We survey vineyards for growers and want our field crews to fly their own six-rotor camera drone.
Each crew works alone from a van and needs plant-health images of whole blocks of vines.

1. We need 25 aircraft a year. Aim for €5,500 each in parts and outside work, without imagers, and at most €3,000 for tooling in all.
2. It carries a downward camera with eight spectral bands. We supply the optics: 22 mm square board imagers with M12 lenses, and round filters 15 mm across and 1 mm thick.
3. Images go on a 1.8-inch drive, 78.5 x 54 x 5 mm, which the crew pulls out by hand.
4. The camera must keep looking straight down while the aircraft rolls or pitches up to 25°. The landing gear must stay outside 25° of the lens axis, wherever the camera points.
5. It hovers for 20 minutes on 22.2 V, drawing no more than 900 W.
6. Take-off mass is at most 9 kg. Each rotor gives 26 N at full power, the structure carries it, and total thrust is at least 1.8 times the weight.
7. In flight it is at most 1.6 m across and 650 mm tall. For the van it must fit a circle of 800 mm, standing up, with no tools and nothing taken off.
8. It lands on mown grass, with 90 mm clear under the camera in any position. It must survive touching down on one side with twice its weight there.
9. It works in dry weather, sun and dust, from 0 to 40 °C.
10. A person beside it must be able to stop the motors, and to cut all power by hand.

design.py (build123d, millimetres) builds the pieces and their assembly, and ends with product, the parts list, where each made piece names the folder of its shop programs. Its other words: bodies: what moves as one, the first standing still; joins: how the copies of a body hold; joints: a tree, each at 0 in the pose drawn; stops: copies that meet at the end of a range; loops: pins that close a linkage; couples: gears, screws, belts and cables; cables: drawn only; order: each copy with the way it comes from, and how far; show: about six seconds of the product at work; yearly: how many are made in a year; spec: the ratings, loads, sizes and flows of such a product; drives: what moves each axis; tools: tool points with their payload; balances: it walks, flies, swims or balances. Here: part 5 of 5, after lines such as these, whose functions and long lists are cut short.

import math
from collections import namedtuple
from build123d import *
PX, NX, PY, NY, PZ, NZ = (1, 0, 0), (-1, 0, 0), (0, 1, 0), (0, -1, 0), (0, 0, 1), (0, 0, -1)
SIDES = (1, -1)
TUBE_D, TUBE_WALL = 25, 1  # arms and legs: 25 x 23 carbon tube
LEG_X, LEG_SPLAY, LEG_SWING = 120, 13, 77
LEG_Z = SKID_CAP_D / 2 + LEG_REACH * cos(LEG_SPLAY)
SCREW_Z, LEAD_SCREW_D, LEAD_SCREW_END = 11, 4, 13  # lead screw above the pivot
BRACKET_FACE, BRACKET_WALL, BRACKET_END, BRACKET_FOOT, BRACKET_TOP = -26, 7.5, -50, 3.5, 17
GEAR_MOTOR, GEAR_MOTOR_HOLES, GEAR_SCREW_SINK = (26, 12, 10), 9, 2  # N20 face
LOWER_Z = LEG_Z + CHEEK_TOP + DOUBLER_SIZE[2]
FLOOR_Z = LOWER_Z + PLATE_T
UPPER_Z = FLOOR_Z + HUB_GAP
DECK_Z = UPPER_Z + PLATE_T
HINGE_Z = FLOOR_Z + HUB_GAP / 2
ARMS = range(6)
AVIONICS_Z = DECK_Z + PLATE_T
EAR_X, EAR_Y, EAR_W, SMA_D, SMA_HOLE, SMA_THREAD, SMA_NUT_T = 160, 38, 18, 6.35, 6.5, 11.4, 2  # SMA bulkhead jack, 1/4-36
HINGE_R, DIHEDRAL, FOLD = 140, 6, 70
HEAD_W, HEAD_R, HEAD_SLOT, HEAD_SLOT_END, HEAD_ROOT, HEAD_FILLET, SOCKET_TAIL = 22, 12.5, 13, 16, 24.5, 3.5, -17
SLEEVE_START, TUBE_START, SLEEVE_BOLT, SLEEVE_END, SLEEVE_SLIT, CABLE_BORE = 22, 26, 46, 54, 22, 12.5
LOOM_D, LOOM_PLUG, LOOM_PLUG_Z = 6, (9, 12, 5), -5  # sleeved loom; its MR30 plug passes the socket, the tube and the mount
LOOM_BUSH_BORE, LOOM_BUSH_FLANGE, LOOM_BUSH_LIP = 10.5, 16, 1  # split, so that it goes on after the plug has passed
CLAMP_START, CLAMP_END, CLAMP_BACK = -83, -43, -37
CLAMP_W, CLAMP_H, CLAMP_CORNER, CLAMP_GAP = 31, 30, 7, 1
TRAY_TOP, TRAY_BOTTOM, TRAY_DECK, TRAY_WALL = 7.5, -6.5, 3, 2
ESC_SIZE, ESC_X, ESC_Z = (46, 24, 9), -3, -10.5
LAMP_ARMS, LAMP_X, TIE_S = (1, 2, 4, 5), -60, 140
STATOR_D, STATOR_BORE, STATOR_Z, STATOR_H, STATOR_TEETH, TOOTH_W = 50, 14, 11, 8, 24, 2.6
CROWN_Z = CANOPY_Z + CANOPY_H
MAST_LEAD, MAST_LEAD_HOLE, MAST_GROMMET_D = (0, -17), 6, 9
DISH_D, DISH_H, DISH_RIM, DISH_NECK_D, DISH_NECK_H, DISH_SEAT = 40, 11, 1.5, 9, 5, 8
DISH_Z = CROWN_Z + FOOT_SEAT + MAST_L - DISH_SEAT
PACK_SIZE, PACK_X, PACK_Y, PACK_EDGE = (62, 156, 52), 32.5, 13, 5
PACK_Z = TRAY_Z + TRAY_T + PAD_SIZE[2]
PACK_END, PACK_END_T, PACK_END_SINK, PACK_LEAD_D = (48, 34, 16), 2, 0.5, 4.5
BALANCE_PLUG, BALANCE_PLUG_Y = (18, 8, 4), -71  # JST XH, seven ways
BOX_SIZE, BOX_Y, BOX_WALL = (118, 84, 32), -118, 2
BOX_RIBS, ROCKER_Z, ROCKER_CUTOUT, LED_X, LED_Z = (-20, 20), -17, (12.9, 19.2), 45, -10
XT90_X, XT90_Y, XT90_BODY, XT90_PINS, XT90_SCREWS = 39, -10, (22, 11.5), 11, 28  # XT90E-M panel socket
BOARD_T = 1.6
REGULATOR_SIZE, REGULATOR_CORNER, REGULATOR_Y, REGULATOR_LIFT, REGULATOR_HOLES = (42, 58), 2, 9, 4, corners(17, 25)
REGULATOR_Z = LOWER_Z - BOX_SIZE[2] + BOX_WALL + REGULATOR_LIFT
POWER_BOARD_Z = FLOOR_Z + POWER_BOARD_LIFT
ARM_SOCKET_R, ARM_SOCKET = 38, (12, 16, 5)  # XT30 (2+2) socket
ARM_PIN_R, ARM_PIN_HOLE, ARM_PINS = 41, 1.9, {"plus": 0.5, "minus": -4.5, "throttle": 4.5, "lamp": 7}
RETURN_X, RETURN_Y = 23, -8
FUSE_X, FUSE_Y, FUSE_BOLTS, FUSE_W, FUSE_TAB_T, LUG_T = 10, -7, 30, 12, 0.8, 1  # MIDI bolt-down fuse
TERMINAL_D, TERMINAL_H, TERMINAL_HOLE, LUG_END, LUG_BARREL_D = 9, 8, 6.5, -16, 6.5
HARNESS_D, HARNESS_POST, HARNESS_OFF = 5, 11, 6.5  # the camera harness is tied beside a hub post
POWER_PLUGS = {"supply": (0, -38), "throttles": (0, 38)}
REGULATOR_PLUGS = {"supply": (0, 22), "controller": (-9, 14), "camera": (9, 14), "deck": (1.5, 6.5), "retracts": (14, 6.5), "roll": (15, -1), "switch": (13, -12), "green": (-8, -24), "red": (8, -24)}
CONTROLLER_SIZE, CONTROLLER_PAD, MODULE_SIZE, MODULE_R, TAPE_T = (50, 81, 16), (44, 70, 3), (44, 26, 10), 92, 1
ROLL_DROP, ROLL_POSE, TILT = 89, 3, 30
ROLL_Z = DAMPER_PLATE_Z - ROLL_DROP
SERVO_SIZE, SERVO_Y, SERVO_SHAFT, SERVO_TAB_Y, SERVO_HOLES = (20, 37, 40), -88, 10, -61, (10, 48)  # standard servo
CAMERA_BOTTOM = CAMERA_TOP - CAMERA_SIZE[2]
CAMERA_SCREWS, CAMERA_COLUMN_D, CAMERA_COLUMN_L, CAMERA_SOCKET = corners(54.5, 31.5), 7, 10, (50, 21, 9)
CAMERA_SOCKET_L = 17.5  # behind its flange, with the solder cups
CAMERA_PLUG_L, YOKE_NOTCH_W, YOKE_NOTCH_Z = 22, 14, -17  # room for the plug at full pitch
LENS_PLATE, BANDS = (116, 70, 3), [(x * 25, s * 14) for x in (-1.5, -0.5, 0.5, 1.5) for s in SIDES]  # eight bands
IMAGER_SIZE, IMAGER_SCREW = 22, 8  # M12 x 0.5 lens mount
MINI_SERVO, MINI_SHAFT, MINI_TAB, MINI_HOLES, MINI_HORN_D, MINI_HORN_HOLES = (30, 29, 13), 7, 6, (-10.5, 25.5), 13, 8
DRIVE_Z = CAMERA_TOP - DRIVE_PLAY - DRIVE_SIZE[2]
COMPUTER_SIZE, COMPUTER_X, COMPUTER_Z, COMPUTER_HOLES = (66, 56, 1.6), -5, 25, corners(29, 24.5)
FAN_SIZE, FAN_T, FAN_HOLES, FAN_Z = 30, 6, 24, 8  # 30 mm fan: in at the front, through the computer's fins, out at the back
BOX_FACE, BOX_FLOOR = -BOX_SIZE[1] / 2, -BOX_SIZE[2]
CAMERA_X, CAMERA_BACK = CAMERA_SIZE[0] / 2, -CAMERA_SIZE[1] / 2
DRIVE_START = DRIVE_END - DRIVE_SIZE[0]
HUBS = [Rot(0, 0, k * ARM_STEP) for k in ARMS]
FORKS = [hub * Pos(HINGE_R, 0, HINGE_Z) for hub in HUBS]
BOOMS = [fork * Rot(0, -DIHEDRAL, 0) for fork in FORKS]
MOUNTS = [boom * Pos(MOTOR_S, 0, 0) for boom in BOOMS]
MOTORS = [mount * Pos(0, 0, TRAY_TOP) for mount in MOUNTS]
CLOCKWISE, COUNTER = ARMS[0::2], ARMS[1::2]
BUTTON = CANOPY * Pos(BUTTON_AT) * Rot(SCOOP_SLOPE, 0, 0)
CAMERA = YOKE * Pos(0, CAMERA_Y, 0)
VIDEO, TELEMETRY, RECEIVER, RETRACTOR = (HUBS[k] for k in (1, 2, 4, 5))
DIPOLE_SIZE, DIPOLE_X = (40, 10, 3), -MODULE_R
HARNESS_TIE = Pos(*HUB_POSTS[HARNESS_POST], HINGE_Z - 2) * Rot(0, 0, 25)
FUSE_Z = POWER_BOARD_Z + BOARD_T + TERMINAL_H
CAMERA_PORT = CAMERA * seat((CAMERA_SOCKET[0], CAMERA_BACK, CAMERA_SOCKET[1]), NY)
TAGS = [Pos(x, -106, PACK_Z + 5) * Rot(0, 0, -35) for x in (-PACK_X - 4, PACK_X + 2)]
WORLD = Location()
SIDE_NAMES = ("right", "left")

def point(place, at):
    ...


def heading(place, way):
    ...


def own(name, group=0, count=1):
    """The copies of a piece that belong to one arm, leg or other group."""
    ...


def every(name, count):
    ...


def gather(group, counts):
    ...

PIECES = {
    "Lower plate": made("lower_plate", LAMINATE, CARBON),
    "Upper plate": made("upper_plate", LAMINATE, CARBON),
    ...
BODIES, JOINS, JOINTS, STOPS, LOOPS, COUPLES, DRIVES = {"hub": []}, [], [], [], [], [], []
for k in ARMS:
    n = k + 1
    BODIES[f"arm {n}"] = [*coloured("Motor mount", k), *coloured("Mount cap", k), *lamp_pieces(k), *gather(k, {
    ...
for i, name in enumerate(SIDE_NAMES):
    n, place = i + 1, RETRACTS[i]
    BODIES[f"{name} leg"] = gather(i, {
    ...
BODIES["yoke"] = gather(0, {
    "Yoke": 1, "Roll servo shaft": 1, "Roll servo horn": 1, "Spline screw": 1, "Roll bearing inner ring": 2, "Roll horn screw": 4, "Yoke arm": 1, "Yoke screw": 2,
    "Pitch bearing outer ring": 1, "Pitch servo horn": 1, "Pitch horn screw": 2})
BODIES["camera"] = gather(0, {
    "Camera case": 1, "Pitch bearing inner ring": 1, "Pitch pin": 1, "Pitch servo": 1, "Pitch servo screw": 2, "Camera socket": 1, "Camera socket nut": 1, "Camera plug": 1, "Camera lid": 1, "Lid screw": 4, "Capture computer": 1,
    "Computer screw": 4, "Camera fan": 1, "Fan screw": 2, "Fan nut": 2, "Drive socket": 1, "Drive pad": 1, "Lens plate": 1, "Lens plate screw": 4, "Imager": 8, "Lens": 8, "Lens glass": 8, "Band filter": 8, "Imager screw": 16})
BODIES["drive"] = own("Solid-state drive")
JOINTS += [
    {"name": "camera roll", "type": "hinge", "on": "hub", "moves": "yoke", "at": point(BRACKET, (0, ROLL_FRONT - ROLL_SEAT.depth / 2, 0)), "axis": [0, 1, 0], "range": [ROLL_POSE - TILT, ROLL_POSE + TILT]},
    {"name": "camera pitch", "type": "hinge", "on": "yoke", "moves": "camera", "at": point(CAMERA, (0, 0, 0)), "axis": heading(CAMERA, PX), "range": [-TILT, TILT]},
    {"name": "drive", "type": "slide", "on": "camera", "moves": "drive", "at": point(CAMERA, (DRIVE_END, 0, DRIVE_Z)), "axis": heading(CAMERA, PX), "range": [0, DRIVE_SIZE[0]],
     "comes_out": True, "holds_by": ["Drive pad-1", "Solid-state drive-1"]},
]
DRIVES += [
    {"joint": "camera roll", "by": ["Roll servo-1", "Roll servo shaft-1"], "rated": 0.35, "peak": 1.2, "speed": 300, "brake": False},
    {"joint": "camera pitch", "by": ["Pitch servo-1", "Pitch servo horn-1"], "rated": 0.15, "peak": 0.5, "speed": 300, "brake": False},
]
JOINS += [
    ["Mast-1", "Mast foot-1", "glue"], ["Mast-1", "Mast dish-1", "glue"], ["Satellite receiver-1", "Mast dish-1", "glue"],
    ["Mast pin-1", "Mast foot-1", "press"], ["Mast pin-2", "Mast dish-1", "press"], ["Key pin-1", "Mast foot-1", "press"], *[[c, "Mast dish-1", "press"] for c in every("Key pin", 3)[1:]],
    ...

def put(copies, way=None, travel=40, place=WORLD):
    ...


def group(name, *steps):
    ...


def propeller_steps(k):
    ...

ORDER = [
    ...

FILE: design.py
    group(
        "camera", put("Camera case-1"), put("@pitch pivot", NX, 20, CAMERA), put(["Pitch servo-1", "Pitch servo horn-1"], NX, 12, CAMERA), put(every("Pitch servo screw", 2), NX, 20, CAMERA),
        put("Camera socket-1", NY, 25), put("Camera socket nut-1", PY, 17), put("Camera fan-1", NY, 10), put(every("Fan screw", 2), PY, 20), put(every("Fan nut", 2), NY, 10),
        put("@optics", NZ, 30, CAMERA), put(every("Lens plate screw", 4), NZ, 20, CAMERA), put("@lid", PZ, 30, CAMERA), put(every("Lid screw", 4), PZ, 20, CAMERA),
        put("Solid-state drive-1", PX, 85, CAMERA),
    ),
    # The hub shaft stands on its flange while the front bearing is pressed on by its inner ring.
    group("roll shaft", put("Roll servo horn-1"), put(["Roll bearing outer ring-2", "Roll bearing inner ring-2"], NY, 20)),
    # A stepped anvil backs the block and, through its lip, the rear inner ring; a slotted plate under the flange drives the front outer ring.
    group("roll bearing", put("Bearing block-1"), put(["Roll bearing outer ring-1", "Roll bearing inner ring-1"], PY, 20), put("Bearing spacer-1", PY, 20), put("@roll shaft", PY, 20)),
    group(
        "roll drive", put(["Roll servo-1", "Roll servo shaft-1"]), put(every("Servo block", 2), NY), put("@roll bearing", PY, 20), put(every("Roll servo screw", 4), PY, 30), put("Spline screw-1", PY, 30),
        put("Yoke-1", PY, 30), put(every("Roll horn screw", 4), PY, 20),
        put("@camera", PX, 140, CAMERA), put("Yoke arm-1", PX, 20, CAMERA), put(every("Yoke screw", 2), NY, 20), put(every("Pitch horn screw", 2), PX, 20, CAMERA),
    ),
    group(
        "bracket", put("Damper plate-1"), put("Bracket side-1", PX), put("@roll drive", NX, 160), put("Bracket side-2", NX, 100), put(every("Bracket bolt", 6), NX, 40), put(every("Bracket nut", 6), PX, 15),
        put(every("Damper ball", 4), PZ, 25),
    ),
    group(
        "saddles", put("Saddle plate-1"), put(every("Saddle insert", 8), PZ, 15), put("@bracket", NZ, 15),
        put(own("Anti-drop washer", 0, 4), PZ, 25), put(every("Anti-drop bolt", 4), PZ, 50), put(own("Anti-drop washer", 1, 4), NZ, 10), put(every("Anti-drop nut", 4), NZ, 10),
    ),
    group(
        "payload", put("@saddles"), put(every("Cross tube", 2), PZ, 20), put("Battery tray-1", PZ, 20), put(every("Saddle screw", 8), PZ, 15), put(every("Battery pad", 2), PZ, 15),
        put(own("Rail clamp", 0, 2), PX, 35), put(own("Rail clamp", 1, 2), NX, 35), put(every("Cross tube bolt", 4), NZ, 30), put(every("Cross tube nut", 4), PZ, 5),
        put(own("Pinch bolt", 0, 2), NX, 25), put(own("Pinch bolt", 1, 2), PX, 25), put(own("Pinch nut", 0, 2), PX, 15), put(own("Pinch nut", 1, 2), NX, 15),
    ),
    put("@payload", NZ, 70), *[put(own("Rail spacer", i, 2), (s, 0, 0), 25) for i, s in enumerate(SIDES)], put(every("Rail", 2), PY, 200), put("Camera plug-1", PZ, 12, CAMERA_PORT),
    *[put(gather(i, {"Battery pack": 1, "Pack end pad": 2, "Balance plug": 1}), PY, 200) for i in (0, 1)], {"put": every("Battery strap", 4), "in_place": "wound"},
    {"put": every("Lead tag", 2), "in_place": "tied"}, put(every("Pack plug", 2), NZ, 20),
    *[step for k in ARMS for step in propeller_steps(k)],
]


def lead(d, colour, *points):
    """A cable through (body, place, point, direction)."""
    return {"d": d, "finish": f"{colour} plastic", "through": [[body, point(place, at), heading(place, way)] for body, place, at, way in points]}


def cores(d, colours, across, *points):
    """Cores side by side, which fan out to the pins of a plug at each end."""
    middle, pitches = (len(colours) - 1) / 2, [PLUG_PITCH, *[d] * (len(points) - 2), PLUG_PITCH]
    return [
        lead(d, colour, *[(body, place, Vector(at) + Vector(across) * (i - middle) * pitch, way) for (body, place, at, way), pitch in zip(points, pitches)])
        for i, colour in enumerate(colours)
    ]


def along(body, place, *points):
    return [(body, place, at, way) for at, way in points]


def in_hub(*points):
    return along("hub", WORLD, *points)


POWER, SERVO, PLUG_PITCH = ("red", "black"), ("orange", "red", "brown"), 2
SIGNAL, SERIAL, IMAGING = (*POWER, "white"), (*POWER, "green", "blue"), (*POWER, "white", "yellow")
BOARD_TOP, REGULATOR_TOP = POWER_BOARD_Z + BOARD_T, REGULATOR_Z + BOARD_T
PLUG_END, PLUG_Z = ARM_SOCKET_R + ARM_SOCKET[0] + 9, BOARD_TOP + ARM_SOCKET[2] / 2
ESC_BACK, ESC_FRONT = ESC_X - ESC_SIZE[0] / 2, ESC_X + ESC_SIZE[0] / 2
CONTROLLER_Z, MODULE_Z = AVIONICS_Z + CONTROLLER_PAD[2] + CONTROLLER_SIZE[2] / 2, DECK_Z + TAPE_T + MODULE_SIZE[2] / 2
CONTROLLER_Y, MODULE_BACK, MODULE_SIDE = CONTROLLER_SIZE[1] / 2, MODULE_R - MODULE_SIZE[0] / 2, MODULE_SIZE[1] / 2
SOCKET_Y, SOCKET_TOP, PLUG_BOTTOM = BOX_Y + XT90_Y, LOWER_Z + BOX_FLOOR + BOX_WALL + 10, LOWER_Z + BOX_FLOOR - 22
PACK_BACK, SOCKET_CUPS = PACK_Y - PACK_SIZE[1] / 2, CAMERA_BACK + CAMERA_SOCKET_L


def regulator_plug(name, way=PZ):
    x, y = REGULATOR_PLUGS[name]
    return ((x, BOX_Y + REGULATOR_Y + y, REGULATOR_TOP), way)


def power_plug(name, way=PZ):
    return ((*POWER_PLUGS[name], BOARD_TOP), way)


def arm_leads(k):
    arm, boom, mount = f"arm {k + 1}", BOOMS[k], MOUNTS[k]
    # the loom holds plus, minus and throttle in one sleeve; it passes under the pivot, where a fold slackens it, and beside the arm bolt
    leads = [lead(
        LOOM_D, "black", ("hub", HUBS[k], (PLUG_END, 0, PLUG_Z), PX), ("hub", FORKS[k], (-40, 0, -11), (1, 0, -0.05)),
        *along(arm, boom, ((HEAD_SLOT_END - LOOM_BUSH_LIP, 0, -1.2), (1, 0, 0.5)), ((TUBE_START, 1.2, 1.4), (1, 0.2, 0)), ((SLEEVE_BOLT, 6.5, 0), PX), ((TIE_S, 3, -4), PX)),
        *along(arm, mount, ((CLAMP_START, 0, LOOM_PLUG_Z), PX), ((ESC_BACK - LOOM_PLUG[0], 0, LOOM_PLUG_Z), PX)),
    )]
    leads += [
        lead(2, colour, *along(arm, mount, ((ESC_FRONT, y, -8), PX), ((28, y, -8), PX), ((35, y, -1), PZ), ((32.9, y, 4), (-1, 0, 1)), ((21.9, y, TRAY_TOP + STATOR_Z - 3.5), (-1, 0, 1))))
        for colour, y in (("blue", -4), ("yellow", 0), ("red", 4))
    ]
    if k in LAMP_ARMS:
        leads += [
            lead(1, colour, *along("hub", HUBS[k], ((PLUG_END, ARM_PINS[pin], PLUG_Z - 1.5), PX), ((HINGE_R - 25, 4 + y, FLOOR_Z + 4), PX)),
                 *along(arm, boom, ((22, 4 + y, -17.5), (1, 0, -0.1)), ((SLEEVE_BOLT, 6 + y, -17), PX), ((TIE_S, y, -TUBE_D / 2 - 1.8), PX), ((200, y, -19), PX)),
                 (arm, mount, (LAMP_X - 4.8, 3 * y, -CLAMP_H / 2 - 1), PX))
            for colour, pin, y in (("grey", "lamp", 0.5), ("black", "minus", -0.5))
        ]
    return leads


def retract_lead_end(s):
    z = LEG_Z + SCREW_Z
    return [((s * 84, -33, LOWER_Z), (-0.3 * s, 0.2, -1)), ((s * 53, -16, z), PY), ((s * 62, 0, z), (s, 0, 0)), ((s * (LEG_X + BRACKET_FACE - GEAR_MOTOR[0]), 0, z), (s, 0, 0))]


def pack_leads(s):
    x, plug = s * PACK_X, s * XT90_X
    lug = (s * FUSE_X, FUSE_Y - FUSE_BOLTS / 2 + LUG_END, FUSE_Z + FUSE_TAB_T + LUG_BARREL_D / 2)
    ends = {"red": [((s * 13, -62, HINGE_Z), PY), (lug, PY)], "black": [((s * RETURN_X, -58, HINGE_Z + 2), PY), ((s * RETURN_X, RETURN_Y + LUG_END, FUSE_Z + LUG_BARREL_D / 2), PY)]}
    return [
        lead(PACK_LEAD_D, "red", *in_hub(((x - 24, PACK_BACK, PACK_Z + 12), NY)), ("hub", TAGS[s > 0], (0, 0, 0), PX), *in_hub(((plug - s * XT90_PINS / 2, SOCKET_Y, PLUG_BOTTOM), PZ))),
        lead(PACK_LEAD_D, "black", *in_hub(((x - 24, PACK_BACK, PACK_Z + 24), NY), ((x - 12, -104, PACK_Z + 15), (0.6, -1, 0)), ((plug + s * XT90_PINS / 2, SOCKET_Y, PLUG_BOTTOM), PZ))),
        *[lead(PACK_LEAD_D, colour, *in_hub(((plug + t * XT90_PINS / 2, SOCKET_Y, SOCKET_TOP), PZ), ((s * (26 + 5 * s * t), -97, FLOOR_Z), (-0.3 * s, 1, 0.6)), *ends[colour]))
          for t, colour in ((-s, "red"), (s, "black"))],
        *cores(1.5, ("orange", "yellow"), (0.7, 0, -0.7), *in_hub(
            ((x - 26, PACK_BACK, PACK_Z + 18), NY), ((x - 31, PACK_BACK - 13, PACK_Z + 33), PZ), ((x - 14, PACK_BACK - 10, PACK_Z + 50), (1, 0.2, 0.5)),
            ((x, PACK_Y + BALANCE_PLUG_Y - BALANCE_PLUG[1] / 2, PACK_Z + PACK_SIZE[2] + BALANCE_PLUG[2] / 2), PY))),
    ]


# Supply rails
#   22.2 V, 132 A peak, 40 A in hover: two packs in parallel -> XT90 plugs -> an 80 A fuse each -> power board -> a 30 A fuse an arm -> six sleeved looms (16 AWG, 22 A peak each) -> 40 A speed controllers -> three phase leads to each motor.
#   22.2 V, 3.5 A: 10 A fuse on the power board -> three-core sheath (supply, return, lamps) -> regulator board, where it parts:
#     1.5 A fuse -> 5 V, 2 A: flight controller (six-core sheath), and through it satellite receiver, control receiver, telemetry radio and arming button. No switch lies in this branch.
#     4 A fuse -> rocker switch -> 6.5 V, 3 A: roll servo (orange lead), pitch servo (camera harness);
#                               -> 12 V, 3 A: retract controller -> both retract motors; 1.5 A fuse -> video transmitter and capture computer with imagers, drive and fan; 0.75 A fuse -> position lamps.
#   No two sockets of the regulator board take the same plug.
# The packs are charged off the aircraft, through their balance leads, and flown as a pair within 0.3 V of each other; the flight controller lands it at 3.5 V a cell.
# Signals
#   Control receiver: 5 V, return, SBUS (white). Telemetry radio: 5 V, return, TX (green), RX (blue). Arming button: return, lamp, switch (white). Satellite receiver: six-core sheath (5 V, return, TX, RX, SDA, SCL).
#   The six throttle outputs and the pack voltage pass through the power board (eight-core sheath); servo, retract and trigger outputs through the regulator board.
#   The seven-core camera harness parts behind its socket: 12 V, return, trigger (white) and video (yellow) to the capture computer; pulse, 6.5 V and return to the pitch servo. Video goes on to the transmitter.
# Stop: the arming button or the radio's motor cut takes the throttle signal from all six speed controllers; the XT90 plugs isolate everything.
CABLES = [
    *[cable for k in ARMS for cable in arm_leads(k)], *[cable for s in SIDES for cable in pack_leads(s)],
    # power board to regulator board, and its switch and lamps
    lead(3, "red", *in_hub(power_plug("supply"), ((0, -62, HINGE_Z + 4), NY), ((0, -89, FLOOR_Z + 2), NZ), regulator_plug("supply", NZ))),
    *cores(1.6, ("red", "red"), PX, *in_hub(regulator_plug("switch"), ((0, BOX_Y + BOX_FACE + 17.1, LOWER_Z + ROCKER_Z), NY))),
    *[core for name, s in (("green", -1), ("red", 1)) for core in cores(
        1, POWER, (-s, 0, 0), *in_hub(regulator_plug(name), ((s * 26, -141, LOWER_Z - 6), (s, -0.3, 0)), ((s * LED_X, BOX_Y + BOX_FACE + BOX_WALL + 5, LOWER_Z + LED_Z), NY)))],
    # flight controller
    lead(3, "grey", *in_hub(regulator_plug("controller"), ((-8, -92, UPPER_Z - 8), PZ), ((-8, -72, CONTROLLER_Z + 2), PY), ((-8, -CONTROLLER_Y, CONTROLLER_Z), PY))),
    lead(3, "grey", *in_hub(power_plug("throttles"), ((0, 62, HINGE_Z + 2), PY), ((0, 90, DECK_Z), PZ), ((0, 72, CONTROLLER_Z + 2), NY), ((0, CONTROLLER_Y, CONTROLLER_Z), NY))),
    # the mast's and the button's leads have slack, so that the canopy lifts far enough to plug them in
    lead(3, "black", *in_hub(
        ((0, MAST_LEAD[1], CONTROLLER_Z + CONTROLLER_SIZE[2] / 2), PZ),
        ((15, -8, CONTROLLER_Z + 26), (1, 1, 0)), ((15, 22, CONTROLLER_Z + 28), (-1, 1, 0)), ((-15, 22, CONTROLLER_Z + 30), (-1, -1, 0)), ((-15, -8, CONTROLLER_Z + 32), (1, -1, 0)),
        ((*MAST_LEAD, CROWN_Z), PZ), ((5, -25, DISH_Z - 14), PZ), ((1, -20.8, DISH_Z + DISH_H + 2), (0, 0.3, 1)))),
    *cores(1, SIGNAL, PX, ("hub", BUTTON, (0, 0, -12), NZ), *in_hub(
        ((2, -105, CONTROLLER_Z - 4), PY), ((5, -75, CONTROLLER_Z + 32), PY), ((7, -56, CONTROLLER_Z + 9), (0, 0.2, -1)), ((8, -CONTROLLER_Y, CONTROLLER_Z), PY))),
    *cores(1.2, SIGNAL, PZ, *in_hub(((-16, -CONTROLLER_Y, CONTROLLER_Z), NY)), ("hub", RECEIVER, (MODULE_BACK, 0, MODULE_Z), PX)),
    *cores(1.2, SERIAL, PZ, *in_hub(((-16, CONTROLLER_Y, CONTROLLER_Z), PY)), ("hub", TELEMETRY, (MODULE_BACK, 0, MODULE_Z + 0.5), PX)),
    # video transmitter, retract controller and retract motors
    *cores(1.2, (*POWER, "yellow", "grey"), heading(VIDEO, NY), *in_hub(
        regulator_plug("deck"), ((6, -92, UPPER_Z - 8), PZ), ((16, -70, MODULE_Z + 8), (0.6, 1, 0)), ((33, -30, MODULE_Z + 6), PY), ((31, 30, MODULE_Z + 3), PY),
        (point(VIDEO, (MODULE_BACK, 0, MODULE_Z + 1)), heading(VIDEO, PX)))),
    *cores(1.2, SIGNAL, heading(RETRACTOR, PX), *in_hub(regulator_plug("retracts"), ((13, -101, UPPER_Z - 8), PZ), (point(RETRACTOR, (MODULE_R + 6, -MODULE_SIDE, MODULE_Z)), heading(RETRACTOR, PY)))),
    *cores(1.2, POWER, (0.6, -0.6, 0.6), ("hub", RETRACTOR, (MODULE_R, MODULE_SIDE, MODULE_Z), PY), *in_hub(((84, -52, UPPER_Z), NZ), *retract_lead_end(1))),
    *cores(1.2, POWER, (0.6, -0.6, 0.6), ("hub", RETRACTOR, (MODULE_R + 16, -MODULE_SIDE, MODULE_Z), NY), *in_hub(((8, -112, UPPER_Z), (-1, 0, -1)), ((-60, -66, HINGE_Z + 8), (-1, 0.7, -0.2)), *retract_lead_end(-1))),
    # antennas
    lead(1.2, "grey", ("hub", RECEIVER, (MODULE_R, -MODULE_SIDE, MODULE_Z), NY), *in_hub(((-86, -40, MODULE_Z), (-0.3, 1, 0)), ((DIPOLE_X, -DIPOLE_SIZE[1] / 2, DECK_Z + DIPOLE_SIZE[2] / 2), PY))),
    *[lead(2, "black", ("hub", hub, (MODULE_R, -s * MODULE_SIDE, MODULE_Z), (0, -s, 0)), *in_hub(
        ((s * 88, 52, UPPER_Z), (s, -0.7, -1.5)), ((s * 120, 32, FLOOR_Z + 5), (s, -0.2, -0.1)), ((s * 140, 33, FLOOR_Z + 4), (s, 0.2, 0)), ((s * (EAR_X - 4.5), EAR_Y, FLOOR_Z + 4), (s, 0, 0))))
      for hub, s in ((VIDEO, 1), (TELEMETRY, -1))],
    # camera harness and roll servo
    lead(HARNESS_D, "black", *in_hub(regulator_plug("camera"), ((11, -99, FLOOR_Z + 2), (0.1, -0.3, 1))), ("hub", HARNESS_TIE, (-HARNESS_OFF, 0, 0), NY),
         *in_hub(((38, -158, FLOOR_Z + 7), (0.6, -1, -0.5)), ((60, -176, LOWER_Z - 20), (0.3, 0, -1)), ((64, -178, 316), NZ), ((47, -158, 254), (-0.2, 0.6, -0.8))), ("camera", CAMERA_PORT, (0, 0, CAMERA_PLUG_L), NZ)),
    *cores(1.2, SERVO, PX, *in_hub(regulator_plug("roll"), ((20, -102, FLOOR_Z + 2), (0.3, 0, 1)), ((45, -84, FLOOR_Z + 6), (1, 1, 0)), ((82, -44, FLOOR_Z), (0.6, 0.2, -1)), ((94, -56, 355), NZ), ((80, -88, 300), (-0.3, -0.2, -1)), ((64, -97, 242), (-0.7, 0, -1)),
                              ((22, -97, 236), (-1, 0, 0)), ((0, SERVO_Y + 2, ROLL_Z + 32), NZ), ((0, SERVO_Y + 2, ROLL_Z + SERVO_SHAFT), NZ))),
    # inside the camera
    *cores(1, IMAGING, PY, *along("camera", CAMERA, ((CAMERA_SOCKET[0] - 2, SOCKET_CUPS - 1, CAMERA_SOCKET[1] + 1), (-1, 0.2, 0)), ((38, -17.5, 21), NX), ((COMPUTER_X + 28, -14, COMPUTER_Z - 2), NX))),
    *cores(1, SERVO, PX, *along("camera", CAMERA, ((CAMERA_SOCKET[0], SOCKET_CUPS, CAMERA_SOCKET[1] - 1.5), (0, 1, -1)), ((47, -14.5, 13), (-0.3, 0.6, -1)), ((40, -3, MINI_SERVO[2] / 2), (-0.3, 0.6, -1)))),
    *cores(1, POWER, PZ, *along("camera", CAMERA, ((COMPUTER_X + 24, 16.5, COMPUTER_Z - 2), PY), ((COMPUTER_X + 22, 27, 19), (-0.3, 1, -0.6)), ((COMPUTER_X + FAN_SIZE / 2, 31, FAN_Z + 6), NX))),
    lead(1, "black", *along("camera", CAMERA, ((DRIVE_START - 8, 0, DRIVE_Z + 2.5), NX), ((-34, 0, COMPUTER_Z + 6), (-0.5, 0, -1)), ((-35, 0, COMPUTER_Z + COMPUTER_SIZE[2]), NZ))),
    *[lead(1, "white", *along("camera", CAMERA, ((x - math.copysign(8, x), y, CAMERA_BOTTOM + IMAGER_SIZE), (-0.4 * (x > 30), 0, 1)), ((COMPUTER_X + 0.6 * x, y, COMPUTER_Z - 4), PZ))) for x, y in BANDS],
]


THRUSTS = [{"on": "Motor base-1", "newtons": 26, "way": heading(MOTORS[0], PZ)}]  # one rotor at full power


def spin(turns):
    return {f"rotor {k + 1}": 360 * turns * (1 if k in COUNTER else -1) for k in ARMS}


def legs(angle):
    return {f"{name} leg": angle for name in SIDE_NAMES}


product = {
    "name": "Vineyard survey hexacopter",
    "yearly": 25,
    "pieces": PIECES,
    "bodies": BODIES,
    "joins": JOINS,
    "joints": JOINTS,
    "stops": STOPS,
    "loops": LOOPS,
    "couples": COUPLES,
    "drives": DRIVES,
    "tools": [{"on": "Lens plate-1", "at": point(CAMERA, (0, 0, CAMERA_BOTTOM - LENS_PLATE[2])), "payload_kg": 0}],  # the payload is the camera, which is drawn and weighed with the aircraft
    "balances": True,
    "cables": CABLES,
    "order": ORDER,
    "show": [
        {"move": {**spin(1.5), **legs(LEG_SWING)}, "seconds": 1.5, "steady": True},
        {"move": {**spin(2.5), "camera roll": ROLL_POSE + TILT, "camera pitch": TILT}, "seconds": 1, "steady": True},
        {"move": {**spin(3.5), "camera roll": ROLL_POSE - TILT, "camera pitch": -TILT}, "seconds": 1, "steady": True},
        {"move": {**spin(5), **legs(0), "camera roll": 0, "camera pitch": 0}, "seconds": 1.5, "steady": True},
    ],
    "spec": {"grams": 7000, "volts": 22.2, "watts": 900, "run_hours": 0.33, "loads": THRUSTS},  # take-off mass is an estimate
}
